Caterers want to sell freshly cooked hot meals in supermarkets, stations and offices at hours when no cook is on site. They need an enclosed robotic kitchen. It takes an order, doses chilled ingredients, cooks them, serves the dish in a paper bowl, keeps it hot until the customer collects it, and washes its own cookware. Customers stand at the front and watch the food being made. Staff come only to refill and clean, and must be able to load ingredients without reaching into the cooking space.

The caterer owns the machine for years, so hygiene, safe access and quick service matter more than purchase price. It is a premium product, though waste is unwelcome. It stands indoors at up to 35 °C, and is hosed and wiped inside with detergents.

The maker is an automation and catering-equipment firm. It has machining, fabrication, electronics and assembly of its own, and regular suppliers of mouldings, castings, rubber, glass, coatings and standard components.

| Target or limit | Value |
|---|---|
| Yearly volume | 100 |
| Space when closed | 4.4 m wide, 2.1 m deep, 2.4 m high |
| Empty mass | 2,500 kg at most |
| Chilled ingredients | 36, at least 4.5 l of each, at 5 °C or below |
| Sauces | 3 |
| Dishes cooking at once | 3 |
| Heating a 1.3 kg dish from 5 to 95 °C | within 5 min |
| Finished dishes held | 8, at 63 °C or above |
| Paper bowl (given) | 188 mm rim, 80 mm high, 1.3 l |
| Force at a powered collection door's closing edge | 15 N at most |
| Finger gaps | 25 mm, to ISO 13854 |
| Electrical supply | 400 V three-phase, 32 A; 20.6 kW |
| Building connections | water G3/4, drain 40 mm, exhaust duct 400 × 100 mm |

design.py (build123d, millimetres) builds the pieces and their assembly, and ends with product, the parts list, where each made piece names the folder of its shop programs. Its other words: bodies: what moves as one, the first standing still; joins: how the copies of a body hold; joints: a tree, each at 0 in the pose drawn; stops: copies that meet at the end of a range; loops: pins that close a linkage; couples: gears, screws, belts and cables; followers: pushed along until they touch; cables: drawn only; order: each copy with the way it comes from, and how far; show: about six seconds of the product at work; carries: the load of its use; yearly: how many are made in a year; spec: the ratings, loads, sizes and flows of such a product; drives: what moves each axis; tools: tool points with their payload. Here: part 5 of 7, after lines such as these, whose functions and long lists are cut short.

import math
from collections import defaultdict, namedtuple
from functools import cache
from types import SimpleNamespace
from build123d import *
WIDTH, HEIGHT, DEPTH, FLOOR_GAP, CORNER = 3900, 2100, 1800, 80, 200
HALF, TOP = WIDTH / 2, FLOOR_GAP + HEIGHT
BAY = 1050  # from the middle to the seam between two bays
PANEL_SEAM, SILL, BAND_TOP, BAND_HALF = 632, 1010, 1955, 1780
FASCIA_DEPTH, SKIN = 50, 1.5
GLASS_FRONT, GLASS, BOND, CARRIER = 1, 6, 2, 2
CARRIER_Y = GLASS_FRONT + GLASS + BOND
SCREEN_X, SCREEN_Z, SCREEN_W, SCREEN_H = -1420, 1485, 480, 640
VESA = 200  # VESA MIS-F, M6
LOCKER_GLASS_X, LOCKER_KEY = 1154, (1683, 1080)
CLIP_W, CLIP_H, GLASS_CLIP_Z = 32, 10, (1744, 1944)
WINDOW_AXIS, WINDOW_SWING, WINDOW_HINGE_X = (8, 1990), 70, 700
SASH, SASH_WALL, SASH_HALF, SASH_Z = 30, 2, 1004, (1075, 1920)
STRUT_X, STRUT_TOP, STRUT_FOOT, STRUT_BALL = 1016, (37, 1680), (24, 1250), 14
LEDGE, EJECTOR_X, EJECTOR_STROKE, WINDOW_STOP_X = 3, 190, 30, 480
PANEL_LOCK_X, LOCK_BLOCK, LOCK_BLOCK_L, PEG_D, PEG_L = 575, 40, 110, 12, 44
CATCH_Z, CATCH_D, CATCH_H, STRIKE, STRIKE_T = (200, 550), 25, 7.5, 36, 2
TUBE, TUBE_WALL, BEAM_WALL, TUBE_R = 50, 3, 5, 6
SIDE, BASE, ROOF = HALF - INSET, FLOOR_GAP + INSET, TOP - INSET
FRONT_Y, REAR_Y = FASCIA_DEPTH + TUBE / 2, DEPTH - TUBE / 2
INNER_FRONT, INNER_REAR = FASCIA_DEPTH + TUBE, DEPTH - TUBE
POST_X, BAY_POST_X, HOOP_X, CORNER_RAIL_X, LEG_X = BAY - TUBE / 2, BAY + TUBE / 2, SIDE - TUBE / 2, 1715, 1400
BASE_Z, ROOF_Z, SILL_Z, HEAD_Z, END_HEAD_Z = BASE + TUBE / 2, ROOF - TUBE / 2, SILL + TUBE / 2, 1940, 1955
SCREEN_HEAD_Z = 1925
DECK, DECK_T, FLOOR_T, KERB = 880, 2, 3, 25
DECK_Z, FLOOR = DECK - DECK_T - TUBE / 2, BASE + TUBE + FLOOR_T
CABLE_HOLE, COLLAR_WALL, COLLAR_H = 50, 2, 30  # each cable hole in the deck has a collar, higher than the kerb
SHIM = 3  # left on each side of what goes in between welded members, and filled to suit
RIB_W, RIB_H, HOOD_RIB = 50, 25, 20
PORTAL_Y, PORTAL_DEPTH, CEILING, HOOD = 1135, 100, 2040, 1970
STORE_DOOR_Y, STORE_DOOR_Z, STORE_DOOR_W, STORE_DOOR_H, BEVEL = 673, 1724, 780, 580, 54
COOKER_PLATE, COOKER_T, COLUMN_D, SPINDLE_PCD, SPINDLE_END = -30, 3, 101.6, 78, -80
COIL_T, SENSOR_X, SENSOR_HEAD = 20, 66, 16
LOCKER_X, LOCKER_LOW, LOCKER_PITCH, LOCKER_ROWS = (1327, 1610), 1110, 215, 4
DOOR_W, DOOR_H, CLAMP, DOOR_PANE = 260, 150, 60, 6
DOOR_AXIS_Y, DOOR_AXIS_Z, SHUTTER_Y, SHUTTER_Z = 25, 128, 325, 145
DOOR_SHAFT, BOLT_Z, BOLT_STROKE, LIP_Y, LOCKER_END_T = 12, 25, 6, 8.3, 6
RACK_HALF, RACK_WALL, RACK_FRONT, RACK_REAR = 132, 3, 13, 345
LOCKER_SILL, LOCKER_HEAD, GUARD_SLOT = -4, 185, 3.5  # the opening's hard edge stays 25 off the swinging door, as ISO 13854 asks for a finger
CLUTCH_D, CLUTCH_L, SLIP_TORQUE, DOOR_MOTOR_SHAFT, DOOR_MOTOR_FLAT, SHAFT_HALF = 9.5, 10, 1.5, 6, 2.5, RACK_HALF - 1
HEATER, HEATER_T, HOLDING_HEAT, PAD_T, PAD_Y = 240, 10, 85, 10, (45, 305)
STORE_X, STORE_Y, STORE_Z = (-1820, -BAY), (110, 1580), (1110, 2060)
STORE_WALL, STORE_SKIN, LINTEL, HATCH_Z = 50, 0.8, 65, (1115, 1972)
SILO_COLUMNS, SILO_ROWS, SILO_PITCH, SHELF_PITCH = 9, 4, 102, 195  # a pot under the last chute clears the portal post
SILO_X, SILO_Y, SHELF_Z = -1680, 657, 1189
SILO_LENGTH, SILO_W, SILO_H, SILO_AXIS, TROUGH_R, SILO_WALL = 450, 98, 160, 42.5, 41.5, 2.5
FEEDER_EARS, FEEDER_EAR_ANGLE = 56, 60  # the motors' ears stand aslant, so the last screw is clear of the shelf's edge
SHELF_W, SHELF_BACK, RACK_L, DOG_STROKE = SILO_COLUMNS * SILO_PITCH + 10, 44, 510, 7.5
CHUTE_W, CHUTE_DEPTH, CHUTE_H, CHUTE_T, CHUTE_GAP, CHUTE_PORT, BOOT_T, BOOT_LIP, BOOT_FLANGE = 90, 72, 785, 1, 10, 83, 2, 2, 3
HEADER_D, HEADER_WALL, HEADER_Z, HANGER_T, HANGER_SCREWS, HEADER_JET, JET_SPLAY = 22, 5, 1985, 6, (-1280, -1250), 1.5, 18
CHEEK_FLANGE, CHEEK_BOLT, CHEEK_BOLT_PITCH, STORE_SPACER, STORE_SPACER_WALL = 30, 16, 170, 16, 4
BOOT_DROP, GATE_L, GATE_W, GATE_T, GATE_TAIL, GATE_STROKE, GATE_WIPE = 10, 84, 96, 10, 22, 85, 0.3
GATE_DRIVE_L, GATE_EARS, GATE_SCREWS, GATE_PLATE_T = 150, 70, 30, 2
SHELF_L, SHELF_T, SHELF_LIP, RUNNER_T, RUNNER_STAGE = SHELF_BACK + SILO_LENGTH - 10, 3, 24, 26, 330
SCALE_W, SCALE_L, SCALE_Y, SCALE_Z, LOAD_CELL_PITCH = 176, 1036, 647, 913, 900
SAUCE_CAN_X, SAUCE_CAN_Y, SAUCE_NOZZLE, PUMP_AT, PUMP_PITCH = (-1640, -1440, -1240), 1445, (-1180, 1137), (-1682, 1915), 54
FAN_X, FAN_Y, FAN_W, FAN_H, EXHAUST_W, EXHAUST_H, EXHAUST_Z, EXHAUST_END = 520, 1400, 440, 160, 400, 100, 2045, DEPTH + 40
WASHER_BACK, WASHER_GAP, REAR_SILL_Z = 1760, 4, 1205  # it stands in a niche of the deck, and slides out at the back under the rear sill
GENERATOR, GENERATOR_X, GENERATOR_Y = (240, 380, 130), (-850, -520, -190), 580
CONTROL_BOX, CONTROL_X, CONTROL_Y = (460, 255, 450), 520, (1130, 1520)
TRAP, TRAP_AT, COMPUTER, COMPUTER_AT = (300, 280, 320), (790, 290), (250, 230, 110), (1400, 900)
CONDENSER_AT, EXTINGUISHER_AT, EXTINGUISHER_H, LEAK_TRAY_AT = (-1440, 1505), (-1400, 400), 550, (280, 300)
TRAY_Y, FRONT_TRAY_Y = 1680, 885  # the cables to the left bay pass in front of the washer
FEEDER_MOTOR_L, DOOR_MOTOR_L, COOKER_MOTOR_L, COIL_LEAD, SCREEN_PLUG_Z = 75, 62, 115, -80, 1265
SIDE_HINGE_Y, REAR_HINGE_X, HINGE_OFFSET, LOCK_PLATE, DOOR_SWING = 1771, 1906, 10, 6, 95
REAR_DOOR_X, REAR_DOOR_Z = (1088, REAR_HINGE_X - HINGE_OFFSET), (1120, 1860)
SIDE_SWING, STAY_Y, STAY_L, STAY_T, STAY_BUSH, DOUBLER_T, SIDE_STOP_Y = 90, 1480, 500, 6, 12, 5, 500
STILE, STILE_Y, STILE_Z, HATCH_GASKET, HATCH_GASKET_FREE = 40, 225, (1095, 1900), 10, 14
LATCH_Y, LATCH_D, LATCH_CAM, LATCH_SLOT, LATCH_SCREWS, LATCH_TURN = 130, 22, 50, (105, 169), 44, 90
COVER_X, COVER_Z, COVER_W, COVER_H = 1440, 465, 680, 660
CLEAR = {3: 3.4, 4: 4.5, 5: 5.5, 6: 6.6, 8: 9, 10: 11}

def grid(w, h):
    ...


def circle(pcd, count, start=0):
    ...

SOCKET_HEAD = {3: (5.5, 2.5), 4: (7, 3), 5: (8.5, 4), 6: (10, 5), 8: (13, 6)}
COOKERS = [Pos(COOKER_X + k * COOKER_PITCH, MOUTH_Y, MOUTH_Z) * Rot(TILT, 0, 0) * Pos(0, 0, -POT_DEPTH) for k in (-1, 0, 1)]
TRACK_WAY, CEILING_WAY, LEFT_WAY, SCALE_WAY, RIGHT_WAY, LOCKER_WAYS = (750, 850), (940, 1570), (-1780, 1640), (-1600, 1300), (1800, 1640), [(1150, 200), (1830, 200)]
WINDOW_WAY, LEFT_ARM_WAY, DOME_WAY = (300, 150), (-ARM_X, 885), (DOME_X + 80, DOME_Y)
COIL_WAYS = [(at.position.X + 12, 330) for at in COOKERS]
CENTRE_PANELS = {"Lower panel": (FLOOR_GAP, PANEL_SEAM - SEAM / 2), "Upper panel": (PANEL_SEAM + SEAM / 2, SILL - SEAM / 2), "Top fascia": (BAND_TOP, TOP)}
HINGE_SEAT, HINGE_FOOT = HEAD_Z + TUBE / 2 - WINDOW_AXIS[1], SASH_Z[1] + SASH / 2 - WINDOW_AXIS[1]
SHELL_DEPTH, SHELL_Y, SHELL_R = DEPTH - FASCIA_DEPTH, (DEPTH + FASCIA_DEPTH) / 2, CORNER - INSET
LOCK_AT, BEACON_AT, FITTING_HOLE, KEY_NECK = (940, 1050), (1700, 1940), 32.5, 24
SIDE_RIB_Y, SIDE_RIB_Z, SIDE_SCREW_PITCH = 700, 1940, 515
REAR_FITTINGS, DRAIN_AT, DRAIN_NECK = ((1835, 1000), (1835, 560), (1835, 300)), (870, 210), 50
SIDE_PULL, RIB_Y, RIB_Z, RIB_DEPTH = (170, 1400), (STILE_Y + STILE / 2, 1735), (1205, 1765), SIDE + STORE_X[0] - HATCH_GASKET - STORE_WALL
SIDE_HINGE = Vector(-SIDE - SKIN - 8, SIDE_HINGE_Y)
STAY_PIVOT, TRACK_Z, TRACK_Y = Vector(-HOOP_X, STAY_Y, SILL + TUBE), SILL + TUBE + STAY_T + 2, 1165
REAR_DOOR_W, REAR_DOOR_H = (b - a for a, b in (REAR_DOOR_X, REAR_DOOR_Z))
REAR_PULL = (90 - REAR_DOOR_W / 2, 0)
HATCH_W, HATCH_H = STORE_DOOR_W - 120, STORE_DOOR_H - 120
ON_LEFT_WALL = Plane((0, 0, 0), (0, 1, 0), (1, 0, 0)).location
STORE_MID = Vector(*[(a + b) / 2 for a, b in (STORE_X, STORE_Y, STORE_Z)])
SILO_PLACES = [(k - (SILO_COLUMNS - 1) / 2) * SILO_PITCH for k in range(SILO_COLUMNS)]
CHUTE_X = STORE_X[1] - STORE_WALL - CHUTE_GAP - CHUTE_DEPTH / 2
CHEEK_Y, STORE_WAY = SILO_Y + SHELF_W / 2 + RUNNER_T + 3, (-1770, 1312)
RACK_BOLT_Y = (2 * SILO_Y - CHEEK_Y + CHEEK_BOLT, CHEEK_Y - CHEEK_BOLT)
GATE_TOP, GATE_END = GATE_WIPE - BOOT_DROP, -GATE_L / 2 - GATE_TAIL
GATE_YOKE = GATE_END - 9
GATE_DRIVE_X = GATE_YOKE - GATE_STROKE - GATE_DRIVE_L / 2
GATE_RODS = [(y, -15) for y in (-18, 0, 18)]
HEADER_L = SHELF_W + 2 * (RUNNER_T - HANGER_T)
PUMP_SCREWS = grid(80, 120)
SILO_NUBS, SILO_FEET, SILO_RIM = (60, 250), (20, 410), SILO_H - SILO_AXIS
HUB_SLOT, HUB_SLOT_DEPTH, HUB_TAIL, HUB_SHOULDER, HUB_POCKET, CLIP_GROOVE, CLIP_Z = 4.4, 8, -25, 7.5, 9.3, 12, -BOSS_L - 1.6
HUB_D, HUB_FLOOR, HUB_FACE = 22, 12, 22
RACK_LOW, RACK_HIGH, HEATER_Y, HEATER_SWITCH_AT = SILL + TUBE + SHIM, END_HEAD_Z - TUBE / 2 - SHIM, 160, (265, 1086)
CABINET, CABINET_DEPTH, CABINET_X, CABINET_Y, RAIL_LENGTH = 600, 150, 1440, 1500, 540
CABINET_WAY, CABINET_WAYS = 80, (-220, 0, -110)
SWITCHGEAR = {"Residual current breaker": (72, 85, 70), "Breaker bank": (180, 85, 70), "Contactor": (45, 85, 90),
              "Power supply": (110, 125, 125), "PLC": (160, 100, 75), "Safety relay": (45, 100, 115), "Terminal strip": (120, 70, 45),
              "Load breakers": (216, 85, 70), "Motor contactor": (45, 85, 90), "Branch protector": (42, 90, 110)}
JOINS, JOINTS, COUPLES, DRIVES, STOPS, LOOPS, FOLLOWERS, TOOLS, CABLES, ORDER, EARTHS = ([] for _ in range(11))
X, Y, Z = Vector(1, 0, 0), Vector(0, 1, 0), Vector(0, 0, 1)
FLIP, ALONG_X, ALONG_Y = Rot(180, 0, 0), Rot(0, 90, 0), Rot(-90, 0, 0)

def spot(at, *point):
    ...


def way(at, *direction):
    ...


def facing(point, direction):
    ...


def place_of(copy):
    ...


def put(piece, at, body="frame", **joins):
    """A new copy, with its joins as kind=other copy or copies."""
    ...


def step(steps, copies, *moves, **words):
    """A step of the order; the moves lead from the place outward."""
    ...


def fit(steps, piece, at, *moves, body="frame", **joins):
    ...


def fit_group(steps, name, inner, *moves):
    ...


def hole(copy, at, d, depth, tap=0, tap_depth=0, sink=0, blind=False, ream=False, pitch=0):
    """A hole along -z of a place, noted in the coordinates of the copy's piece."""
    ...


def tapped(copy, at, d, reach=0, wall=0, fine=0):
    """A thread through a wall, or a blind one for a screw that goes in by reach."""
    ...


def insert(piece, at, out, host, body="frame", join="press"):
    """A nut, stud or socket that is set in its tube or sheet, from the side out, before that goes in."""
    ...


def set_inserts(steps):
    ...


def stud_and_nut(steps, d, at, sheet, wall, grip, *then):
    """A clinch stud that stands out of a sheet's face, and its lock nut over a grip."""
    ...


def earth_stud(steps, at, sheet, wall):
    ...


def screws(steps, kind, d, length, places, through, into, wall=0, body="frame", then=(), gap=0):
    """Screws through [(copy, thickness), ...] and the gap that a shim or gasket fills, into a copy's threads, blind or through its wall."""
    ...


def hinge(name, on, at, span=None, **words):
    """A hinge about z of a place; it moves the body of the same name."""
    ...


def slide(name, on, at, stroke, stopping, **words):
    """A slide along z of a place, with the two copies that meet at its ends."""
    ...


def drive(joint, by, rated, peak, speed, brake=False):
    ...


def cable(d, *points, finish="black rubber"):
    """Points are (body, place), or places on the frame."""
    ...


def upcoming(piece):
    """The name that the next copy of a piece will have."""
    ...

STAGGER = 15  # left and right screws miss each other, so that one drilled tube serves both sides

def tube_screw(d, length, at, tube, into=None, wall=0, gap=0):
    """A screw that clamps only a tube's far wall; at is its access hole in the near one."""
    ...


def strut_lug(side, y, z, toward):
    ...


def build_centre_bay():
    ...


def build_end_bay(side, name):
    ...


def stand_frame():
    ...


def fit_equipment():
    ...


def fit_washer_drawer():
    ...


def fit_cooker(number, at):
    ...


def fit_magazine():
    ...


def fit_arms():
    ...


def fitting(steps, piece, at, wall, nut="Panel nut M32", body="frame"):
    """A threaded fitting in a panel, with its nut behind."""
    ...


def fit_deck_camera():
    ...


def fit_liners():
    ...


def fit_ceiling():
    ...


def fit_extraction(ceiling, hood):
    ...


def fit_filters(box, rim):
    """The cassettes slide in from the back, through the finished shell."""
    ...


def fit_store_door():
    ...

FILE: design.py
def hang_flap(steps, name, inner, shaft, walls, x, side, y, z, move, **words):
    """Hangs a door or shutter between a rack's walls, on a pivot plug and, through a slip clutch, on its gear motor."""
    mouth = Plane((x + side * SHAFT_HALF, y, z), Z, X * side).location
    hole(shaft, mouth, CLUTCH_D, 15, blind=True, ream=True)
    fit(inner, "Slip clutch", mouth * Pos(0, 0, -1), X * side * 20, body=name, press=shaft)
    fit_group(steps, name, inner, move)
    outside = RACK_HALF + RACK_WALL
    at = facing((x - side * outside, y, z), X * side)
    fit(steps, "Pivot plug", at, X * -side * 30, body=name)
    tapped(shaft, facing((x - side * SHAFT_HALF, y, z), X * -side), 4, 9)
    screws(steps, "Button", 4, 16, [at * Pos(0, 0, -3) * FLIP], [], None, body=name)
    at = Plane((x + side * outside, y, z), Z, X * -side).location
    motor, output = step(steps, [put("Door motor", at), put("Door motor shaft", at, name)], X * side * 40)
    screws(steps, "Cap", 3, 6, [at * Pos(a, b, -3) * FLIP for a, b in circle(40, 2)], [(motor, 3)], walls[side], RACK_WALL)
    hinge(name, "frame", facing((x, y, z), X * move.normalized().Y), [0, 90], **words)
    drive(name, [motor, output], 1, SLIP_TORQUE, 60, brake=True)


def fit_lockers(column, side):
    steps, x = [], LOCKER_X[column]
    walls = {-1: fit(steps, "Locker wall", Pos(x - RACK_HALF - RACK_WALL, 0, 0)), 1: upcoming("Locker wall")}
    ends = [fit(steps, "Locker end", Pos(x, 0, z), X * 30, weld=walls.values()) for z in (RACK_LOW, RACK_HIGH - LOCKER_END_T)]
    levels = [LOCKER_LOW + row * LOCKER_PITCH for row in range(LOCKER_ROWS)]
    floors = [fit(steps, "Locker floor", Pos(x, (LIP_Y + RACK_REAR) / 2, low - SKIN), X * 30, weld=walls.values()) for low in levels]
    fit(steps, "Locker wall", Pos(x + RACK_HALF, 0, 0), X * 30)
    for row, low in enumerate(levels):
        number = column * LOCKER_ROWS + row + 1
        fit(steps, "Locker heater", Pos(x, HEATER_Y, low - SKIN), Y * -300, glue=floors[row])
        fit(steps, "Lead grommet", facing((x + side * RACK_HALF, HEATER_Y, low - 20), X * side), X * side * 20)
        inner, name = [], f"door {number}"
        shaft = fit(inner, "Door shaft", Plane((x, DOOR_AXIS_Y, low + DOOR_AXIS_Z), Z, X * side).location, body=name)
        clamps = [fit(inner, "Door clamp", Plane((x + k * (DOOR_W - CLAMP) / 2, 0, low + DOOR_H - CLAMP / 2), X * k, Y).location, X * k * 80, body=name, weld=shaft) for k in (-1, 1)]
        pane = fit(inner, "Door pane", Pos(x, 2, low), Z * -80, body=name, glue=clamps)
        welded = []
        frame = fit(welded, "Door frame", Pos(x, 1, low) * Rot(0, 0, 90 - 90 * side), body=name, glue=pane)
        fit(welded, "Door lug", Pos(x + side * (DOOR_W - RACK_WALL) / 2, 0, low), Y * 20, body=name, weld=frame)
        fit_group(inner, name + " frame", welded, Y * -50)
        hang_flap(steps, name, inner, shaft, walls, x, side, DOOR_AXIS_Y, low + DOOR_AXIS_Z, Y * -60, after={f"door bolt {number}": BOLT_STROKE})
        inner, name = [], f"shutter {number}"
        flap = fit(inner, "Shutter", Plane((x, SHUTTER_Y + 14, low + SHUTTER_Z / 2 + 7), X, -Y).location, body=name)
        shaft = fit(inner, "Door shaft", Plane((x, SHUTTER_Y, low + SHUTTER_Z), Z, X * side).location, X * 280, body=name, weld=flap)
        hang_flap(steps, name, inner, shaft, walls, x, side, SHUTTER_Y, low + SHUTTER_Z, Y * 60, after={f"bolt {number}": BOLT_STROKE})
        # Door and shutter each have a sprung bolt; the safety relay lets one be drawn only while the other is home.
        for name, y in ((f"door bolt {number}", DOOR_AXIS_Y), (f"bolt {number}", SHUTTER_Y)):
            at = Plane((x + side * (RACK_HALF + RACK_WALL), y, low + BOLT_Z), Z, X * -side).location
            hole(walls[side], at * FLIP, 6.5, RACK_WALL)
            lock, bolt = step(steps, [put("Flap lock", at), put("Flap bolt", at, name)], X * side * 40)
            screws(steps, "Cap", 3, 6, [at * Pos(a, b, -3) * FLIP for a, b in circle(32, 2)], [(lock, 3)], walls[side], RACK_WALL)
            slide(name, "frame", at * FLIP, BOLT_STROKE, [bolt, lock])
            drive(name, [lock, bolt], 4, 8, 100)
    at = Plane((x + side * (RACK_HALF + RACK_WALL), *HEATER_SWITCH_AT), Z, X * side).location
    switch = fit(steps, "Heater switch", at, X * side * 20)
    screws(steps, "Cap", 3, 6, [at * Pos(0, y, 3) for y in (-39, 39)], [(switch, 3)], walls[side], RACK_WALL)
    for k in (side, -side)[:2 - column]:  # one pad lies between the two racks
        fit(steps, "Locker pad", Pos(x + k * (RACK_HALF + RACK_WALL + PAD_T / 2), 0, 0), X * k * 80, glue=walls[k])
    fit_group(ORDER, f"locker rack {column + 1}", steps, X * side * 5, Y * -400)
    for end, level, out in ((ends[0], SILL_Z, -Z), (ends[1], END_HEAD_Z, Z)):
        for k in (-1, 1):
            at = facing(Vector(x + k * (60 + out.Z * STAGGER), FRONT_Y, level) + out * TUBE / 2, out)
            fit(ORDER, "Shim", at * Pos(0, 0, -TUBE), Y * -100)
            tube_screw(6, 16, at, RIGHT.rail[FRONT_Y, level], end, LOCKER_END_T, SHIM)


def hang_front(name, steps, sheet, y, screwed, caught=()):
    """Hangs a front panel on its welded bushes, by screws or by catches; both are lists of (tube, x, z)."""
    bushes = [put(f"Weld bush {FASCIA_DEPTH - y:.0f}", facing((x, y, z), Y), weld=sheet) for _, x, z in (*screwed, *caught)]
    steps.insert(1, {"put": bushes, "from": Y, "travel": 60})
    for tube, x, z in caught:
        at = facing((x, FASCIA_DEPTH, z), Y)
        hole(tube, at * FLIP, 12, TUBE_WALL + 0.5, sink=14)
        fit(steps, "Catch stud", at, Y * 30, snap=insert("Catch socket", at, -Y, tube, join="snap"))
    fit_group(ORDER, name, steps, Y * -120)
    for tube, x, z in screwed:
        tube_screw(6, 16, facing((x, INNER_FRONT, z), Y), tube)


def glaze(steps, name, carrier, body="frame"):
    """The screen's small pane is bonded with silicone."""
    tape = carrier if name == "Screen" else fit(steps, name + " tape", Pos(0, CARRIER_Y - BOND, 0), Y * -20, body=body, glue=carrier)
    for pane in [name + " glass"] + ["Glass strip"] * (name == "Locker"):
        fit(steps, pane, Pos(0, GLASS_FRONT, 0), Y * -20, body=body, glue=tape)


def fit_guard_lock(steps, at, backing, wall, body, tube):
    """The lock on the frame and its plate on a door, about the face where they meet. The plate's screws are set in permanent thread lock."""
    plate = fit(steps, "Lock plate", at, way(at) * -20, body=body)
    screws(steps, "Sunk", 4, 10 if wall == DOUBLER_T else 16, [at * Pos(x, 0, 0) * FLIP for x in (-38, 38)], [(plate, LOCK_PLATE)], backing, wall, body)
    lock = fit(ORDER, "Guard lock", at, way(at) * 150)
    screws(ORDER, "Cap", 5, 40, [at * Pos(x, 15, -16.5) * ALONG_Y for x in (-45, 45)], [(lock, 30)], tube, TUBE_WALL)
    if body != "frame":
        STOPS.append({"joint": body, "at": 0, "between": [plate, lock]})


def fit_stop_box(at, tube):
    """A stop button on the sill of an opening where staff work."""
    box = fit(ORDER, "Stop box", at, way(at, 0, -150, 0))
    screws(ORDER, "Cap", 5, 40, [at * Pos(x, 0, 30) for x in (-38, 38)], [(box, 30)], tube, TUBE_WALL)

def fit_window():
    steps, body, back = [], "window", CARRIER_Y + CARRIER
    carrier = fit(steps, "Window carrier", Pos(0, CARRIER_Y, 0), body=body)
    y = back + SASH / 2
    rails = [fit(steps, "Sash rail", Pos(-SASH_HALF, y, z) * ALONG_X * Rot(0, 0, turn), Y * 40, body=body, weld=carrier) for z, turn in zip(SASH_Z, (180, 0))]
    lugs, bases = {}, []
    for side in (-1, 1):
        stile = fit(steps, "Sash stile", Pos(side * (SASH_HALF - SASH / 2), y, SASH_Z[0] + SASH / 2), Y * 40, body=body, weld=rails)
        hole(stile, place_of(stile) * Pos(0, SASH / 2, 40) * ALONG_Y, 4, SASH_WALL)
        lugs[side] = fit(steps, "Strut lug", strut_lug(side, back, STRUT_TOP[1], Y), Y * 40, body=body, weld=stile)
    fit(steps, "Glass ledge", Pos(0, (GLASS_FRONT + CARRIER_Y) / 2, SILL + LEDGE / 2) * ALONG_X, Y * -20, body=body, weld=carrier)
    glaze(steps, "Window", carrier, body)
    for x in (-WINDOW_HINGE_X, WINDOW_HINGE_X):
        at = Pos(x, *WINDOW_AXIS)
        base, neck = step(steps, [put("Window hinge base", at), put("Window hinge neck", at, body)], Z * 60)
        screws(steps, "Button", 6, 20, [Pos(x + a, y, WINDOW_AXIS[1] + HINGE_FOOT + 5) for a in (-36, 36)], [(neck, 5)], rails[1], SASH_WALL, body)
        bases.append(base)
    fit_guard_lock(steps, Plane((WINDOW_WAY[0], back + SASH + LOCK_PLATE, SASH_Z[0]), X, -Y).location, rails[0], SASH_WALL, body, CENTRE.rail[FRONT_Y, SILL_Z])
    sill, at = CENTRE.rail[FRONT_Y, SILL_Z], Plane((EJECTOR_X, back + SASH, SASH_Z[0]), X, -Y).location
    case, pin = step(ORDER, [put("Ejector case", at), put("Ejector pin", at, "ejector")], Y * -150)
    screws(ORDER, "Cap", 5, 40, [Pos(EJECTOR_X + x, FRONT_Y, SASH_Z[0] + 15) for x in (-18, 18)], [(case, 30)], sill, TUBE_WALL)
    slide("ejector", "frame", at, EJECTOR_STROKE, [pin, case])
    FOLLOWERS.append({"joint": "ejector", "between": [pin, rails[0]], "toward": 1})
    fit_stop_box(Pos(WINDOW_STOP_X, FRONT_Y, SILL + TUBE), sill)
    fit_group(ORDER, body, steps, Y * -120)
    for base in bases:
        screws(ORDER, "Button", 6, 20, [place_of(base) * Pos(a, 72, HINGE_SEAT + 5) for a in (-36, 36)], [(base, 5)], CENTRE.rail[FRONT_Y, HEAD_Z], TUBE_WALL)

    # For the first 4 degrees the struts are past centre and draw the window in, with 38 N at most; the ejector's 60 N hold it ajar once it is unlocked.
    # Open, they bear 1.25 times its weight, end its swing and lock there.
    hinge(body, "frame", facing((0, *WINDOW_AXIS), -X), [0, WINDOW_SWING], holds_by=["Strut rod-1", "Strut cylinder-1"])
    STOPS.append({"joint": body, "at": WINDOW_SWING, "between": ["Strut rod-1", "Strut cylinder-1"]})
    for number, side in enumerate((-1, 1), 1):
        strut, plunger, out = f"strut {number}", f"strut rod {number}", X * side
        top, foot = (Vector(side * (STRUT_X + STRUT_BALL), *end) for end in (STRUT_TOP, STRUT_FOOT))
        at = Plane(top, -out, foot - top).location
        unit = [put("Strut cylinder", at, strut), put("Strut rod", at, plunger)]
        for end, lug, on in ((top, lugs[side], body), (foot, CENTRE.lug[side], "frame")):
            unit.append(put("Strut stud", facing(end - out * STRUT_BALL, out), on))
            tapped(lug, place_of(unit[-1]), 8, wall=STRUT_X - SASH_HALF)
        step(ORDER, unit, out * 45, Y * -100)
        hinge(strut, body, facing(top, X))  # its ends are balls
        JOINTS.append({"name": plunger, "type": "slide", "on": strut, "moves": plunger, "at": top, "axis": way(at)})
        LOOPS.append({"between": [plunger, "frame"], "at": foot, "axis": X})


def fit_front():
    steps = []
    bracket = fit(steps, "Screen bracket", Pos(SCREEN_X, FASCIA_DEPTH - 3, 0))
    screen = fit(steps, "Touchscreen", Pos(SCREEN_X, GLASS_FRONT, SCREEN_Z) * ALONG_Y, Y * -30)
    screws(steps, "Button", 6, 10, [facing((SCREEN_X + x, FASCIA_DEPTH, SCREEN_Z + z), Y) for x, z in grid(VESA, VESA)], [(bracket, 3)], screen)
    fit_group(ORDER, "screen", steps, Y * -100)
    for z in (SILL_Z, SCREEN_HEAD_Z):
        screws(ORDER, "Button", 6, 20, [facing((SCREEN_X + x, FASCIA_DEPTH - 3, z), -Y) for x in (-110, 110)], [(bracket, 3)], LEFT.rail[FRONT_Y, z], TUBE_WALL)

    # The screen's glazing has catches above, and two screws that are reached under the cold store; behind it lie the bracket's screws.
    on_rail = lambda bay, z, *xs: [(bay.rail[FRONT_Y, z], x, z) for x in xs]
    for name, screwed, caught in (("Screen", on_rail(LEFT, SILL_Z, -1200, -1760), on_rail(LEFT, SCREEN_HEAD_Z, -1240, -1660)),
                                  ("Locker", on_rail(RIGHT, SILL_Z, 1150, 1785) + on_rail(RIGHT, END_HEAD_Z, 1150, 1785), ())):
        steps = []
        carrier = fit(steps, name + " carrier", Pos(0, CARRIER_Y, 0))
        glaze(steps, name, carrier)
        if name == "Locker":
            fitting(steps, "Key switch", Plane((LOCKER_KEY[0], GLASS_FRONT, LOCKER_KEY[1]), X, -Y).location, GLASS + BOND + CARRIER, "Panel nut M16")
            heads = [Pos(x, 0, LOCKER_LOW + row * LOCKER_PITCH + LOCKER_HEAD) for x in LOCKER_X for row in range(LOCKER_ROWS)]
            step(steps, [put("Finger guard", at, glue=carrier) for at in heads], Z * -15, Y * 60)
            for z in GLASS_CLIP_Z:
                at = Plane((sum(LOCKER_X) / 2, GLASS_FRONT, z), X, -Y).location
                clip = fit(steps, "Glass clip", at, Y * -20)
                screws(steps, "Button", 5, 16, [at * Pos(0, 0, SKIN)], [(clip, SKIN), ("Locker glass-1", GLASS), ("Locker tape-1", BOND)], carrier, CARRIER)
        hang_front(name.lower() + " glazing", steps, carrier, CARRIER_Y + CARRIER, screwed, caught)

    for name, levels in (("Lower panel", CATCH_Z), ("Upper panel", (700, 950)), ("Top fascia", ())):
        steps = []
        panel = fit(steps, name, Pos(0, 0, sum(CENTRE_PANELS[name]) / 2) * ALONG_Y)
        points = [(CENTRE.post[side, FRONT_Y], side * POST_X, z) for side in (-1, 1) for z in levels] or on_rail(CENTRE, ROOF_Z, -850, -300, 300, 850)
        if name == "Lower panel":  # it pulls off its catches only when the key switch has freed both locks
            step(steps, [put("Weld bush 39", facing((x, SKIN, z), Y), weld=panel) for _, x, z in points], Y * 60)
            for x in (PANEL_LOCK_X, -PANEL_LOCK_X):
                z = BASE + TUBE + 15
                pad = fit(steps, "Lock block", Pos(x, SKIN + LOCK_BLOCK / 2, z) * ALONG_X, Y * 60, weld=panel)
                fit_guard_lock(steps, Plane((x, SKIN + LOCK_BLOCK + LOCK_PLATE, z), X, -Y).location, pad, SASH_WALL, "frame", CENTRE.rail[FRONT_Y, BASE_Z])
            step(steps, [put("Catch magnet", place_of(strike), magnet=strike) for strike in CENTRE.strikes], Y * 30)
            fit_group(ORDER, name.lower(), steps, Y * -120)
        else:
            hang_front(name.lower(), steps, panel, SKIN, points)

    for side, bay, hand in ((-1, LEFT, "left"), (1, RIGHT, "right")):
        turn, hoop, shift = Rot(0, 0, 90 - 90 * side), bay.hoop[FRONT_Y], side * STAGGER
        for part, points in (("Upper", [(hoop, HOOP_X, 1140 + shift), (hoop, HOOP_X, 1835 + shift), (hoop, 1600 + shift, ROOF_Z), (hoop, 1175 + shift, ROOF_Z)]),
                             ("Lower", [(hoop, HOOP_X, 955 + shift), (hoop, HOOP_X, 420 + shift), (hoop, 1600 + shift, BASE_Z), (bay.post[FRONT_Y], BAY_POST_X, 200), (bay.post[FRONT_Y], BAY_POST_X, 945)])):
            steps = []
            face = fit(steps, part + " fascia", Pos(side * HALF, SKIN / 2, SILL) * turn)
            fit(steps, part + " rim", Pos(side * HALF, (FASCIA_DEPTH + SKIN) / 2, SILL) * turn, Y * 60, weld=face)
            hang_front(f"{part.lower()} {hand} fascia", steps, face, SKIN, [(tube, side * x, z) for tube, x, z in points])


def build_silo(steps, number, at, shelf, drawer):
    name, axle = f"feeder {number}", at * ALONG_X
    face = axle * Pos(0, 0, -SHELF_BACK)
    motor, shaft, dog = step(steps, [put("Feeder motor", face * Rot(0, 0, FEEDER_EAR_ANGLE), drawer), put("Feeder shaft", face, name), put("Feeder dog", face, name + " dog")], X * -40)
    screws(steps, "Cap", 3, 8, [face * Pos(x, y, -3) * FLIP for x, y in circle(FEEDER_EARS, 2, FEEDER_EAR_ANGLE)], [(motor, 3)], shelf, SHELF_T, drawer)
    inner, screw = [], []
    silo = fit(inner, "Silo", at, body=drawer, rests=shelf)
    hub = fit(screw, "Auger hub", axle, body=name)
    core = fit(screw, "Auger shaft", axle * Pos(0, 0, HUB_FLOOR), X * 30, body=name, weld=hub)
    fit(screw, "Auger", axle, X * 500, body=name, overmould=core)
    fit(screw, "Hub seal", axle, X * -40, body=name, press=hub)
    fit_group(inner, f"auger {number}", screw, X * 560)
    fit(inner, "Auger clip", axle * Pos(0, 0, CLIP_Z + 0.1), way(axle, -30, 0, 0), body=name, snap=hub)
    fit(inner, "Silo lid", at * Pos(SILO_LENGTH / 2, 0, SILO_RIM), Z * 20, body=drawer, rests=silo)
    fit_group(steps, f"silo {number}", inner, Z * 2.5, X * 8, Z * 200)
    hinge(name, drawer, axle)
    slide(name + " dog", name, face * FLIP, DOG_STROKE, [dog, shaft])
    drive(name, [motor, shaft], 3, 6, 360)


RACK_X = SILO_X - SHELF_BACK + SHELF_L / 2


def build_drawer(rack, row):
    """A shelf of nine silos that pulls out through the side door. Gives the fixed members of its runners."""
    steps, level, body, stage, outers = [], SHELF_Z + row * SHELF_PITCH, f"drawer {row + 1}", f"runner {row + 1}", {}
    shelf = fit(steps, "Silo shelf", Pos(RACK_X, SILO_Y, level), body=body)
    fit(steps, "Silo comb", Pos(RACK_X + SHELF_L / 2, SILO_Y, level), X * 30, body=body, weld=shelf)
    for side in (-1, 1):
        at = Plane((RACK_X, SILO_Y + side * (SHELF_W / 2 + RUNNER_T), level + 28), -X, Z * side).location
        outers[side], middle, inner = step(steps, [put("Runner outer", at), put("Runner middle", at, stage), put("Runner inner", at, body)], Y * side * 30)
        screws(steps, "Button", 6, 10, [at * Pos(x, RUNNER_T + SHELF_T, 0) * ALONG_Y for x in (-200, 200)], [(shelf, SHELF_T)], inner, 8, body)
    slide(stage, "frame", facing(at.position, -X), RUNNER_STAGE, [middle, outers[1]], after={**UNLATCHED, "side door": SIDE_SWING})
    slide(body, stage, facing(at.position, -X), RUNNER_STAGE, [inner, middle], after={**UNLATCHED, "side door": SIDE_SWING, stage: RUNNER_STAGE})
    for column, offset in enumerate(SILO_PLACES):
        build_silo(steps, row * SILO_COLUMNS + column + 1, Pos(SILO_X, SILO_Y + offset, level + SHELF_T + SILO_AXIS), shelf, body)
    fit_group(rack, body, steps, Y * 30)
    return outers


def store_wall(steps, name, wall, at, move, *neighbours, body="frame", bolts=()):
    """A wall of two skins on a foam core; at is its outer face, with z inward. bolts: (x, y) of the spacers in a floor or roof."""
    inner, title, inward = [], "Store " + wall, way(at)
    outside = fit(inner, title + " skin", at, body=body)
    core = fit(inner, title + " core", at * Pos(0, 0, STORE_SKIN), inward * 30, body=body, glue=[outside, *neighbours])
    for x, y in bolts:
        seat = facing((x, y, at.position.Z), inward) * Pos(0, 0, STORE_SKIN)
        hole(core, seat * FLIP, STORE_SPACER + 0.4, STORE_WALL - 2 * STORE_SKIN)
        fit(inner, "Store spacer", seat, inward * 60)
    inside = fit(inner, title + " skin", at * Pos(0, 0, STORE_WALL - STORE_SKIN), inward * 30, body=body, glue=core)
    if move:
        fit_group(steps, name, inner, move)
    else:
        steps.extend(inner)
    return SimpleNamespace(outside=outside, core=core, inside=inside)


def fit_gate(steps, number, at, plate):
    inner, name = [], f"gate {number}"
    case, yoke = step(inner, [put("Gate drive", at), put("Gate yoke", at, name)])
    gate = fit(inner, "Outlet gate", at, Z * -20, body=name)
    places = [at * Pos(GATE_END + 10, y, GATE_TOP - GATE_T) * FLIP for y in (-GATE_SCREWS / 2, GATE_SCREWS / 2)]
    screws(inner, "Button", 5, 16, places, [(gate, GATE_T)], yoke, 6, name)
    fit_group(steps, name, inner, Z * -40)
    for side in (-1, 1):
        ear = at * Pos(GATE_DRIVE_X + side * 55, side * GATE_EARS / 2, -GATE_PLATE_T) * FLIP
        hole(case, ear * Pos(0, 0, 4), CLEAR[5], 4)
        stud_and_nut(steps, 5, ear, plate, GATE_PLATE_T, 4)
    slide(name, "frame", facing(spot(at, GATE_YOKE, *GATE_RODS[1]), -X), GATE_STROKE, [yoke, case])
    drive(name, [case, yoke], 30, 60, 170)


def rack_bolt(steps, at, wall, cheek, *frame):
    """Bolts a cheek of the rack through the store's roof or floor, whose outer face is at, and through the frame's wall under it."""
    hole(wall.inside, at * Pos(0, 0, STORE_SKIN - STORE_WALL), CLEAR[6], STORE_SKIN)
    head = at * Pos(0, 0, sum(t for _, t in frame))
    screws(steps, "Cap", 6, 65, [head], [*frame, (wall.outside, STORE_SKIN)], cheek, 3, then=[way(at) * TUBE], gap=STORE_WALL - STORE_SKIN)


def fit_rinse_header(steps, cheeks):
    """Over each chute four jets strike its four walls. With the gates open, the rinse runs through to the deck's drain."""
    inner = []
    header = fit(inner, "Rinse header", Pos(CHUTE_X, SILO_Y - HEADER_L / 2, HEADER_Z) * ALONG_Y)
    hangers = [fit(inner, "Header hanger", Pos(CHUTE_X, SILO_Y + side * (HEADER_L + HANGER_T) / 2, HEADER_Z) * ALONG_Y, Y * side * 30, weld=header) for side in (-1, 1)]
    seat = Pos(CHUTE_X, SILO_Y + HEADER_L / 2 - 16, HEADER_Z - HEADER_D / 2) * FLIP
    tapped(header, seat, 10, wall=HEADER_WALL + 3, fine=1)
    fit(inner, "Header inlet", seat, Z * -20)
    for y in SILO_PLACES:
        for side in (-1, 1):
            for aim in (Pos(0, side * 3, 0) * Rot(0, side * JET_SPLAY, 0), Pos(0, side * 10, 0) * Rot(side * JET_SPLAY, 0, 0)):
                hole(header, Pos(CHUTE_X, SILO_Y + y, HEADER_Z) * aim * Pos(0, 0, -HEADER_D / 2 - 1) * FLIP, HEADER_JET, HEADER_WALL + 2)
    fit_group(steps, "chute rinse", inner, X * 200)
    for side, cheek, hanger in zip((-1, 1), cheeks, hangers):
        screws(steps, "Button", 5, 10, [facing((x, SILO_Y + side * (CHEEK_Y - SILO_Y), HEADER_Z), Y * side) for x in HANGER_SCREWS], [(cheek, 3)], hanger, HANGER_T)


def fit_store():
    steps, (x, y, z) = [], STORE_MID
    floor_bolts, roof_bolts = ([(RACK_X + k * CHEEK_BOLT_PITCH, b) for b in RACK_BOLT_Y for k in row] for row in ((-1, 0, 1), (-1, 1)))
    floor = store_wall(steps, "store floor", "floor", Pos(x, y, STORE_Z[0]), None, bolts=floor_bolts)
    plate = fit(steps, "Gate plate", Pos(CHUTE_X + GATE_DRIVE_X, SILO_Y, STORE_Z[0]), Z * -30, weld=floor.outside)
    steps.insert(1, steps.pop())
    fit(steps, "Wall sleeve", Pos(*STORE_WAY, STORE_Z[0]), Z * 80, glue=floor.inside)
    fit(steps, "Sauce nozzle", Pos(*SAUCE_NOZZLE, STORE_Z[0]), Z * 80, rests=floor.inside)
    for number, offset in enumerate(SILO_PLACES, 1):
        boot = fit(steps, "Outlet boot", Pos(CHUTE_X, SILO_Y + offset, STORE_Z[0]), Z * 80, rests=floor.inside)
        fit_gate(steps, number, place_of(boot), plate)
        inner, at = [], Pos(CHUTE_X - CHUTE_DEPTH / 2, SILO_Y + offset, STORE_Z[0] + BOOT_T + CHUTE_H / 2) * ON_LEFT_WALL
        chute = fit(inner, "Chute", at * Pos(0, 0, CHUTE_DEPTH) * FLIP, rests=boot)
        front = fit(inner, "Chute front", at, X * -20, weld=chute)
        fit(inner, "Chute curtain", at * Pos(0, 0, CHUTE_T), X * 20, Z * (CHUTE_H + 60), glue=front)
        fit_group(steps, f"chute {number}", inner, Z * 60)

    rack, cheeks = [], []
    for side in (-1, 1):
        at = Plane((RACK_X, SILO_Y + side * (SHELF_W / 2 + RUNNER_T + 3), z), X * side, Y * -side).location
        cheeks.append(fit(rack, "Rack cheek", at, *[Y * 40] * (side > 0)))
        if side < 0:
            runners = [build_drawer(rack, row) for row in range(SILO_ROWS)]
        for outers in runners:
            screws(rack, "Button", 6, 10, [place_of(outers[side]) * Pos(a, -3, 0) * ALONG_Y * FLIP for a in (-212, 212)], [(cheeks[-1], 3)], outers[side], 8)
    at = at * Pos(0, -95, 0) * Rot(0, 180, 0)
    cooler = fit(rack, "Evaporator", at, Y * 30)
    screws(rack, "Button", 5, 10, [at * Pos(a, b, 3) for a, b in grid(380, 400)], [(cooler, 3)], cheeks[1], 3)
    at = Plane((PUMP_AT[0], CHEEK_Y, PUMP_AT[1]), -X, Y).location
    pump = fit(rack, "Dosing pump", at, Y * 160)
    screws(rack, "Button", 5, 10, [at * Pos(a, b, 3) for a, b in PUMP_SCREWS], [(pump, 3)], cheeks[1], 3)
    fit_group(steps, "silo rack", rack, X * -10, Z * 10, X * -700)
    fit_rinse_header(steps, cheeks)
    step(steps, [put("Canister", Pos(a, SAUCE_CAN_Y, STORE_Z[0] + STORE_WALL) * Rot(0, 0, 90), rests=floor.inside) for a in SAUCE_CAN_X], Y * 250)

    side = []
    wall = store_wall(side, "", "wall", Pos(STORE_X[1] - STORE_WALL, y, z) * ON_LEFT_WALL, None, floor.inside)
    fit(side, "Chute guide", Pos(STORE_X[1] - STORE_WALL - 25, SILO_Y, STORE_DOOR_Z - HATCH_H / 2 - 10), X * -30, glue=wall.outside)
    fit_group(steps, "chute wall", side, X * 200)
    ends = [store_wall(steps, f"store end {k + 1}", "end", Plane((x - STORE_WALL / 2, STORE_Y[k], z), X, inward).location, inward * -80, floor.inside, wall.outside) for k, inward in enumerate((Y, -Y))]
    lintel = store_wall(steps, "store lintel", "lintel", Pos(STORE_X[0], y, STORE_Z[1] - STORE_WALL - LINTEL / 2) * ON_LEFT_WALL, X * -80, *[end.inside for end in ends])
    roof = store_wall(steps, "store roof", "roof", Pos(x, y, STORE_Z[1]) * FLIP, Z * 60, bolts=roof_bolts)
    JOINS.extend([roof.inside, part.core, "glue"] for part in (wall, lintel, *ends))
    for a, b in roof_bolts:
        rack_bolt(steps, Pos(a, b, STORE_Z[1]), roof, cheeks[RACK_BOLT_Y.index(b)])
    fit_group(ORDER, "cold store", steps, Z * 22, X * -1000)
    for a, b in floor_bolts:
        bearer, at = LEFT.bearers[RACK_BOLT_Y.index(b)], Pos(a, b, STORE_Z[0]) * FLIP
        hole(bearer, at * Pos(0, 0, TUBE), SOCKET_HEAD[6][0] + 2, TUBE_WALL)
        rack_bolt(ORDER, at, floor, cheeks[RACK_BOLT_Y.index(b)], (bearer, TUBE_WALL))


def fit_scale():
    """The pot stands on this tray while the silos dose into it."""
    steps, top = [], SCALE_Z - 3 - DECK
    places = [Pos(CHUTE_X, SCALE_Y + k * LOAD_CELL_PITCH / 2, DECK) * Rot(0, 0, 90 - 90 * k) for k in (-1, 1)]
    pan = fit(steps, "Scale tray", Pos(CHUTE_X, SCALE_Y, SCALE_Z - 3))
    cells = step(steps, [put("Load cell", at) for at in places], Z * -40)
    for cell, at in zip(cells, places):
        screws(steps, "Button", 6, 10, [at * Pos(x, 53, top + 3) for x in (-7.5, 7.5)], [(pan, 3)], cell)
    fit_group(ORDER, "scale", steps, Z * 300, X * -200, Z * 1100)
    for cell, at in zip(cells, places):
        screws(ORDER, "Button", 6, 10, [at * Pos(x, -53, -DECK_T) * FLIP for x in (-7.5, 7.5)], [(LEFT.deck, DECK_T)], cell, then=[Z * -80, X * -1000])


def clad(piece, at, out, points, extras=(), mains=None, rib=None, joists=(), skirt=None):
    """An outer panel with its ribs and fittings; points are (tube, x, y, z) on its outside, and skirt is the place of a lower side that is welded on."""
    steps = []
    panel = fit(steps, piece, at)
    lower = fit(steps, "Lower side", skirt, Z * -30, weld=panel) if skirt else panel  # TIG over a backing bar and ground flush: two sheets for one face
    for x in joists:
        fit(steps, "Roof rib", Pos(x, SHELL_Y, ROOF - RIB_H / 2) * ALONG_Y, Z * -30, weld=panel)
    for extra in extras:
        fitting(steps, *extra)
    if rib:
        channel = fit(steps, "Side rib", rib, out * -30)
        screws(steps, "Panel", 5, 12, [rib * Pos(k * SIDE_SCREW_PITCH, 0, -SKIN) * FLIP for k in (-1, 0, 1)], [(panel, SKIN)], channel, SKIN)
    if mains:
        screws(steps, "Button", 5, 10, [mains * Pos(0, y, -SKIN) * FLIP for y in (-50, 50)], [(panel, SKIN)], "Main switch-1")
        earth_stud(steps, mains * Pos(0, -110, -SKIN) * FLIP, panel, SKIN)
    if len(steps) > 1:
        fit_group(ORDER, panel.lower(), steps, out * 250)
    else:
        step(ORDER, [panel], out * 250)
    pair = lambda point: (lower if point[3] < SILL else panel, point[0])
    for sheet, tube in dict.fromkeys(map(pair, points)):
        screws(ORDER, "Panel", 5, 12, [facing(p[1:], out) for p in points if pair(p) == (sheet, tube)], [(sheet, SKIN)], tube, TUBE_WALL)
    return panel


def fit_shell():
    outer, top, back = SIDE + SKIN, ROOF + SKIN, DEPTH + SKIN
    for side, bay, hand in ((-1, LEFT, "Left"), (1, RIGHT, "Right")):
        turn, out = Rot(0, 0, 90 - 90 * side), X * side
        skirt = Pos(side * SIDE, SHELL_Y, SILL) * turn
        on_side = lambda *levels: [(hoop, side * outer, y, z) for y, hoop in bay.hoop.items() for z in levels]
        if side > 0:
            extras = [("Beacon", facing((outer, *BEACON_AT), X), SKIN), ("Key switch", facing((outer, *LOCK_AT), X), SKIN, "Panel nut M16")]
            clad("Right side panel", Pos(SIDE, 0, 0), out, on_side(340, 915, 1400, 1900), extras, rib=Plane((SIDE, SIDE_RIB_Y, SIDE_RIB_Z), Y, -X).location, skirt=skirt)
        else:
            clad("Lower side", skirt, out, on_side(340, 915))
        clad("Roof corner", Pos(side * BAY, SHELL_Y, ROOF) * turn, Z, [(hoop, side * x, y, top) for y, hoop in bay.hoop.items() for x in (1130, 1660)])
        points = [(CENTRE.rail[y, ROOF_Z], side * x, y, top) for y in bay.hoop for x in (80, BAY / 2 - 50, BAY / 2 + 50, BAY - 80)]
        joists = [side * BAY / 2] + [0] * (side < 0)  # the left panel's second rib closes the seam, and carries the right one's edge
        clad("Roof panel", Pos(side * BAY / 2, SHELL_Y, ROOF), Z, points, joists=joists)
        points = [(CENTRE.rail[REAR_Y, z], side * x, back, z) for z in (BASE_Z, REAR_SILL_Z, ROOF_Z) for x in (110, BAY - 110)]
        extras = [("Drain outlet", Plane((DRAIN_AT[0], back, DRAIN_AT[1]), X, Y).location, SKIN, "Panel nut M50")] * (side > 0)
        clad("Exhaust panel" if side > 0 else "Rear panel", Pos(side * BAY / 2, DEPTH + SKIN / 2, 0), Y, points, extras)
        points = [(tube, side * x, back, z) for tube, x in ((bay.post[REAR_Y], BAY_POST_X), (bay.hoop[REAR_Y], HOOP_X)) for z in (370, 1200, 1880)]
        names = ("Emergency stop", "Main switch", "Network socket") if side > 0 else ("Emergency stop", "Water inlet")
        extras = [(name, Plane((side * x, back, z), X, Y).location, SKIN) for name, (x, z) in zip(names, REAR_FITTINGS)]
        panel = clad(hand + " rear panel", Pos(0, DEPTH + SKIN / 2, 0) * turn, Y, points, extras, extras[1][1] if side > 0 else None)
        cover = fit(ORDER, "Service cover", Pos(side * COVER_X, back + SKIN / 2, COVER_Z), Y * 150)
        screws(ORDER, "Panel", 5, 12, [facing((side * COVER_X + x, back + SKIN, COVER_Z + z), Y) for x, z in grid(COVER_W - 20, COVER_H - 160)], [(cover, SKIN)], panel, SKIN)


def hang_door(body, steps, door, pins, through, hoop, swing=DOOR_SWING, stop=None, doublers=(None, None), **words):
    """Hangs a service door on two hinges, whose pins lie along y of their places."""
    bases = []
    for pin, doubler in zip(pins, doublers):
        base, leaf = step(steps, [put("Door hinge base", pin), put("Door hinge leaf", pin, body)], way(pin) * 40)
        places = [pin * Pos(-27, y, -3) for y in (-8, 8)]
        if doubler:
            screws(steps, "Button", 5, 16, places, [(leaf, 5), (door, SKIN)], doubler, DOUBLER_T, body)
        else:
            screws(steps, "Button", 5, 10, places, [(leaf, 5)], door, SKIN, body)
        bases.append(base)
    fit_group(ORDER, body, steps, way(pins[0]) * 200)
    for base, pin in zip(bases, pins):
        screws(ORDER, "Button", 5, 16, [pin * Pos(0, y, -3 - SKIN) for y in (-38, 38)], [(base, 5), *through], hoop, TUBE_WALL)
    hinge(body, "frame", pins[0] * ALONG_Y, [0, swing], holds_by=[leaf, base], **words)
    STOPS.append({"joint": body, "at": swing, "between": stop or [leaf, base]})


def fit_side_door():
    """The staff load the silos through it; it carries the store's insulated hatch."""
    steps, body, outer = [], "side door", -SIDE - SKIN
    door = fit(steps, "Side door", Pos(outer, 0, 0), body=body)
    stile = fit(steps, "Door stile", Pos(STILE / 2 - SIDE, STILE_Y, sum(STILE_Z) / 2), X * 80, body=body, weld=door)
    ribs = step(steps, [put("Door rib", Pos(RIB_DEPTH / 2 - SIDE, sum(RIB_Y) / 2, z), body, weld=[door, stile]) for z in RIB_Z], X * 80)
    seats = step(steps, [put("Latch doubler", Pos(-SIDE, 0, z), body, weld=[door, stile]) for z in RIB_Z], X * 80)
    backing = fit(steps, "Lock doubler", Pos(-SIDE, STILE_Y, 0), X * 80, body=body, weld=[door, stile])
    doublers = [fit(steps, "Hinge doubler", Pos(-SIDE, 0, z), X * 80, body=body, weld=[door, rib]) for z, rib in zip(RIB_Z, ribs)]
    track = fit(steps, "Stay track", Pos(RIB_DEPTH / 2 - SIDE, TRACK_Y, TRACK_Z), X * 80, body=body, weld=[door, ribs[0]])
    fitting(steps, "Door pull", facing((outer, *SIDE_PULL), -X), SKIN, body=body)
    fit_guard_lock(steps, Plane((DOUBLER_T + LOCK_PLATE - SIDE, STILE_Y, SILL + TUBE + 15), -Y, -X).location, backing, DOUBLER_T, body, LEFT.sill)
    fit_stop_box(Pos(-HOOP_X, SIDE_STOP_Y, SILL + TUBE) * Rot(0, 0, -90), LEFT.sill)
    at = Pos(RIB_DEPTH - SIDE, STORE_MID.Y, sum(HATCH_Z) / 2) * ON_LEFT_WALL
    hatch = store_wall(steps, "store hatch", "hatch", at, X * 80, body=body)
    JOINS.extend([hatch.outside, rib, "glue"] for rib in (*ribs, track))
    fit(steps, "Hatch gasket", at * Pos(0, 0, STORE_WALL) * FLIP, X * 30, body=body, glue=hatch.inside)

    # The stay ends the swing, before the hinges' own stops are reached.
    inner, name, pivot = [], "door stay", Pos(STAY_PIVOT)
    stay = fit(inner, "Door stay", pivot, body=name)
    runner = fit(inner, "Stay bush", pivot * Pos(0, -STAY_L, STAY_T), Z * 20, body=name)
    screws(inner, "Cap", 6, 16, [place_of(runner) * Pos(0, 0, 10)], [(runner, 10)], stay, STAY_T, name)
    fit_group(steps, "stay with its bush", inner, Y * -25, Z * -30)
    pins = [Plane(SIDE_HINGE + Z * (z + 15), Y, -X).location for z in RIB_Z]
    hang_door(body, steps, door, pins, [], LEFT.hoop[REAR_Y], SIDE_SWING, [track, runner], doublers, after=UNLATCHED)
    # Two latches draw the hatch on to its gasket, whether the guard lock is on or not. Each is hooked in through its slot.
    for latch, seat, z in zip(UNLATCHED, seats, RIB_Z):
        at = Plane((outer, LATCH_Y, z), Y, -X).location
        case, cam = step(ORDER, [put("Latch case", at, body), put("Latch cam", at, latch)], Y * (LATCH_SLOT[1] - LATCH_Y - LATCH_D / 2 - 1), X * -80)
        screws(ORDER, "Button", 5, 10, [at * Pos(0, k * LATCH_SCREWS / 2, 2) for k in (-1, 1)], [(case, 2), (door, SKIN)], seat, DOUBLER_T, body)
        hinge(latch, body, at * FLIP, [0, LATCH_TURN], holds_by=[cam, case])
        STOPS.extend({"joint": latch, "at": end, "between": [cam, case]} for end in (0, LATCH_TURN))
    way_out = [Z * 50, Y * 200, X * 100, Y * 400]
    bush = fit(ORDER, "Stay bush", pivot, Z * 75, *way_out[1:])
    screws(ORDER, "Button", 6, 20, [pivot * Pos(0, 0, 10)], [(bush, 10)], LEFT.sill, TUBE_WALL, then=way_out)
    hinge(name, "frame", pivot)
    LOOPS.append({"between": [body, name], "type": "slot", "at": place_of(runner).position, "axis": Z, "along": Y})


def fit_rear_door():
    """It opens on the bowl magazine and the lockers' drives."""
    steps, body = [], "rear door"
    at = Plane((sum(REAR_DOOR_X) / 2, DEPTH + SKIN, sum(REAR_DOOR_Z) / 2), X, Y).location
    door = fit(steps, "Rear door", at, body=body)
    backing = fit(steps, "Pull doubler", at, Y * -30, body=body, weld=door)
    fitting(steps, "Door pull", at * Pos(*REAR_PULL, SKIN), SKIN + DOUBLER_T, body=body)
    fit_guard_lock(steps, Plane((BAY + TUBE + 15, DEPTH + SKIN - DOUBLER_T - LOCK_PLATE, at.position.Z), Z, Y).location, backing, DOUBLER_T, body, RIGHT.post[REAR_Y])
    hang_door(body, steps, door, [at * Pos(REAR_DOOR_W / 2 + HINGE_OFFSET, y, SKIN + 8) for y in (-220, 220)], [("Right rear panel-1", SKIN)], RIGHT.hoop[REAR_Y])


UNLATCHED = {"lower latch": LATCH_TURN, "upper latch": LATCH_TURN}
PARKED = {"left base": 80, "left shoulder": 72, "left elbow": -125}  # the left arm lies low while the store's door is open

CENTRE = build_centre_bay()
LEFT, RIGHT = build_end_bay(-1, "Left"), build_end_bay(1, "Right")
stand_frame()
fit_equipment()
fit_liners()
fit_washer_drawer()
for number, cooker in enumerate(COOKERS, 1):
    fit_cooker(number, cooker)
fit_magazine()
fit_deck_camera()
fit_arms()
fit_lockers(0, -1)
fit_lockers(1, 1)
fit_store_door()
fit_window()
fit_front()
FILTER_HOUSING = fit_extraction(*fit_ceiling())
fit_scale()
fit_store()
fit_side_door()
fit_shell()
fit_rear_door()
fit_filters(*FILTER_HOUSING)
set_inserts(ORDER)


# ---------------------------------------------------------------- Cables, hoses and pipes of the cabinet

def lead(d, *corners, finish="black rubber", body="frame"):
    """A fixed cable in straight runs, with its corners rounded."""
    corners = [Vector(c) for c in corners]
    points = [corners[0]]
    for before, corner, after in zip(corners, corners[1:], corners[2:]):
        back, on = ((other - corner).normalized() * min(5 * d, 0.4 * (other - corner).length) for other in (before, after))
        points += [corner + back, corner + (back + on) / 4, corner + on]
    cable(d, *[(body, point) for point in (*points, corners[-1])], finish=finish)


def chain(d, terminals, out, **words):
    """Loops from each terminal to the next."""
    for a, b in zip(terminals, terminals[1:]):
        lead(d, a, Vector(a) + out, Vector(b) + out, b, **words)


def point_on(copy, *point):
    return spot(place_of(copy), *point)

def terminal(copy, x=0, row=-1):
    """A screw terminal in the lower or upper row of a piece of switchgear."""
    _, h, depth = SWITCHGEAR[copy.rpartition("-")[0]]
    return spot(place_of(copy), x, row * (h / 2 - 4), depth - 12)


def link(d, start, end, finish):
    """A lead between two terminals, in front of the switchgear."""
    front = CABINET_Y + CABINET_DEPTH - 10
    lead(d, start, (start.X, front, start.Z), (end.X, front, end.Z), end, finish=finish)


def motor_branch(k, row=-1):
    """Where the power and CAN cable of the feeders, the cookers, each locker rack, the denester or the gates starts."""
    return terminal("Terminal strip-1", 12 * k - 18, row)


TAKEN = defaultdict(int)


def next_place(passage):
    TAKEN[passage] += 1
    return TAKEN[passage] - 1


def in_grommet(centre):
    """The next free place in a grommet, which takes seven cables."""
    a, b = [(0, 0), *circle(28, 6)][next_place(centre)]
    return centre[-2] + a, centre[-1] + b


def riser(centre, *levels):
    x, y = in_grommet(centre)
    return [(x, y, z) for z in levels]


def computer_port():
    """Up from the computer's next free socket."""
    (x, y), k = COMPUTER_AT, next_place("computer")
    return [(x - 100 + 22 * k, y, z) for z in (FLOOR + COMPUTER[2], 330 + 12 * k)]


def from_cabinet(start, side, level):
    """From a terminal out through the left or right wall of the switch cabinet."""
    y, z = in_grommet((side, CABINET_Y + CABINET_WAY, FLOOR + CABINET / 2 + CABINET_WAYS[level]))
    wall, front = CABINET_X + side * CABINET / 2, CABINET_Y + CABINET_DEPTH - 14
    return [start, (start.X, front, start.Z), (wall - side * 45, front, z), (wall - side * 40, y, z), (wall + side * 45, y, z)]


def by_tray(start, level, x, y):
    """From a terminal along the next lane of the cable tray, out at its end to x, and forward under the deck to y."""
    lane = TRAY_Y - 50 + 10 * next_place("tray")
    return [*from_cabinet(start, -1, level), (BAY + 65, lane, 540), (BAY + 65, lane, IN_TRAY), (290, lane, IN_TRAY), (x, lane, UNDER_DECK), (x, y, UNDER_DECK)]


def to_left_bay(start, level, x, y):
    """On round the washer, along the front tray to x, and back under the deck to y."""
    k = next_place("front tray")
    lane = FRONT_TRAY_Y - 40 + 14 * k
    return [*by_tray(start, level, 190 + 12 * k, lane), (100, lane, IN_TRAY), (-BAY - 60, lane, IN_TRAY), (x, lane, UNDER_DECK), (x, y, UNDER_DECK)]


IN_TRAY, UNDER_DECK, OVER_DECK, OVER_CEILING, NECK = DECK_Z - TUBE / 2 - 112, DECK - 100, DECK + COLLAR_H + 40, CEILING + 55, 14
REAR_INSIDE, CONTROL_SIDE, CONDENSER = DEPTH + SKIN - NECK, CONTROL_X + CONTROL_BOX[0] / 2, Pos(*CONDENSER_AT, FLOOR)


def wire_mains():
    (x, z), grey = REAR_FITTINGS[1], "grey plastic"
    lead(18, *from_cabinet(terminal("Residual current breaker-1"), 1, 0), (x, 1600, 330), (x, 1680, z), (x, DEPTH, z))
    brown = "brown plastic"
    link(8, terminal("Residual current breaker-1", -15, 1), terminal("Breaker bank-1", row=1), brown)
    chain(8, [terminal(name, 10, 1) for name in ("Residual current breaker-1", "Contactor-1")], Y * 45, finish=brown)
    link(8, terminal("Contactor-1", -8), terminal("Contactor-2", row=1), brown)
    link(8, terminal("Contactor-2", -8), terminal("Load breakers-1", row=1), brown)
    for k in range(4):  # a breaker for each generator, and one for the washer
        link(5, terminal("Load breakers-1", 54 * k - 81), terminal("Terminal strip-3", 30 * k - 40, 1), brown)
    for k in range(4):  # fan, condensing unit and the two control boxes
        link(4, terminal("Breaker bank-1", 18 * k + 27), terminal("Terminal strip-2", 30 * k - 45, 1), brown)
    for k in range(2):
        link(5, terminal("Breaker bank-1", 54 * k - 63), terminal(f"Power supply-{k + 1}", row=1), brown)
    # Earth, each wire on its own stud: the cabinet, its cover, the frame, and the panel of the main switch
    (box, frame, cover, panel), green = [[spot(at, 12, 0, 25), at.position] for at in EARTHS], "#9bb52b plastic"
    for k, stud in enumerate((box, cover)):
        start = terminal("Terminal strip-1", 8 * k - 54)
        lead(4, start, start + Y * 40, *stud, finish=green)
    for k, stud in enumerate((frame, panel)):
        lead(4, *from_cabinet(terminal("Terminal strip-1", 8 * k - 38), 1, 0), (1800, stud[0].Y, 260), *stud, finish=green)
    for k, cooker in enumerate(COOKERS):
        x, lane, (front, back) = GENERATOR_X[k], 130 + 14 * k, (GENERATOR_Y + side * GENERATOR[1] / 2 for side in (-1, 1))
        lead(9, *by_tray(terminal("Terminal strip-3", 30 * k - 40), 0, lane, 700 + lane), (lane, 700 + lane, 200), (x, 700 + lane, 200), (x, back, 200), finish=grey)
        # The leads of coil and sensor fall in front of their generator, and rise to it from a drip loop.
        for d, start, reach, aside, finish in ((10, Pos(0, COIL_LEAD, COOKER_PLATE + SKIN), 40, -8, "orange plastic"), (4, Pos(SENSOR_X, 0, COOKER_PLATE - COOKER_T - SENSOR_HEAD), 20, 8, "black rubber")):
            a, b, plug = COIL_WAYS[k][0] + aside, COIL_WAYS[k][1], Vector(x + aside, front, FLOOR + 110)
            loop = [(a, b, DECK + COLLAR_H + 12), (a, b, 700), (a, b - 60, 600), (a, b - 60, FLOOR + 20), plug - (0, 50, 90), plug - Y * 50, plug]
            lead(d, spot(cooker * start, 0, 0, 0), spot(cooker * start, 0, 0, -reach), *loop, finish=finish)
    lead(10, *by_tray(terminal("Terminal strip-3", 50), 0, 95, 1500), (95, 1500, FLOOR + 62), point_on("Washer control-1", 100, -60, 60), finish=grey)
    for k, y in enumerate(CONTROL_Y):
        lead(8, *from_cabinet(terminal("Terminal strip-2", 30 * k + 15), -1, 0), (950, y, 300), (CONTROL_SIDE, y, 300), finish=grey)
    compressor = spot(CONDENSER, 0, -120, 230)
    lead(8, *to_left_bay(terminal("Terminal strip-2", -15), 0, compressor.X, compressor.Y), compressor, finish=grey)
    for d, start, y, finish in ((7, terminal("Terminal strip-2", -45), FAN_Y - 60, grey), (5, terminal("PLC-1", 40), FAN_Y - 90, "black rubber")):
        lead(d, *from_cabinet(start, -1, 2), (1000, CEILING_WAY[1], 640), *riser(CEILING_WAY, 660, HOOD + 90), (800, y, HOOD + 90), (FAN_X + FAN_W / 2, y, HOOD + 90), finish=finish)
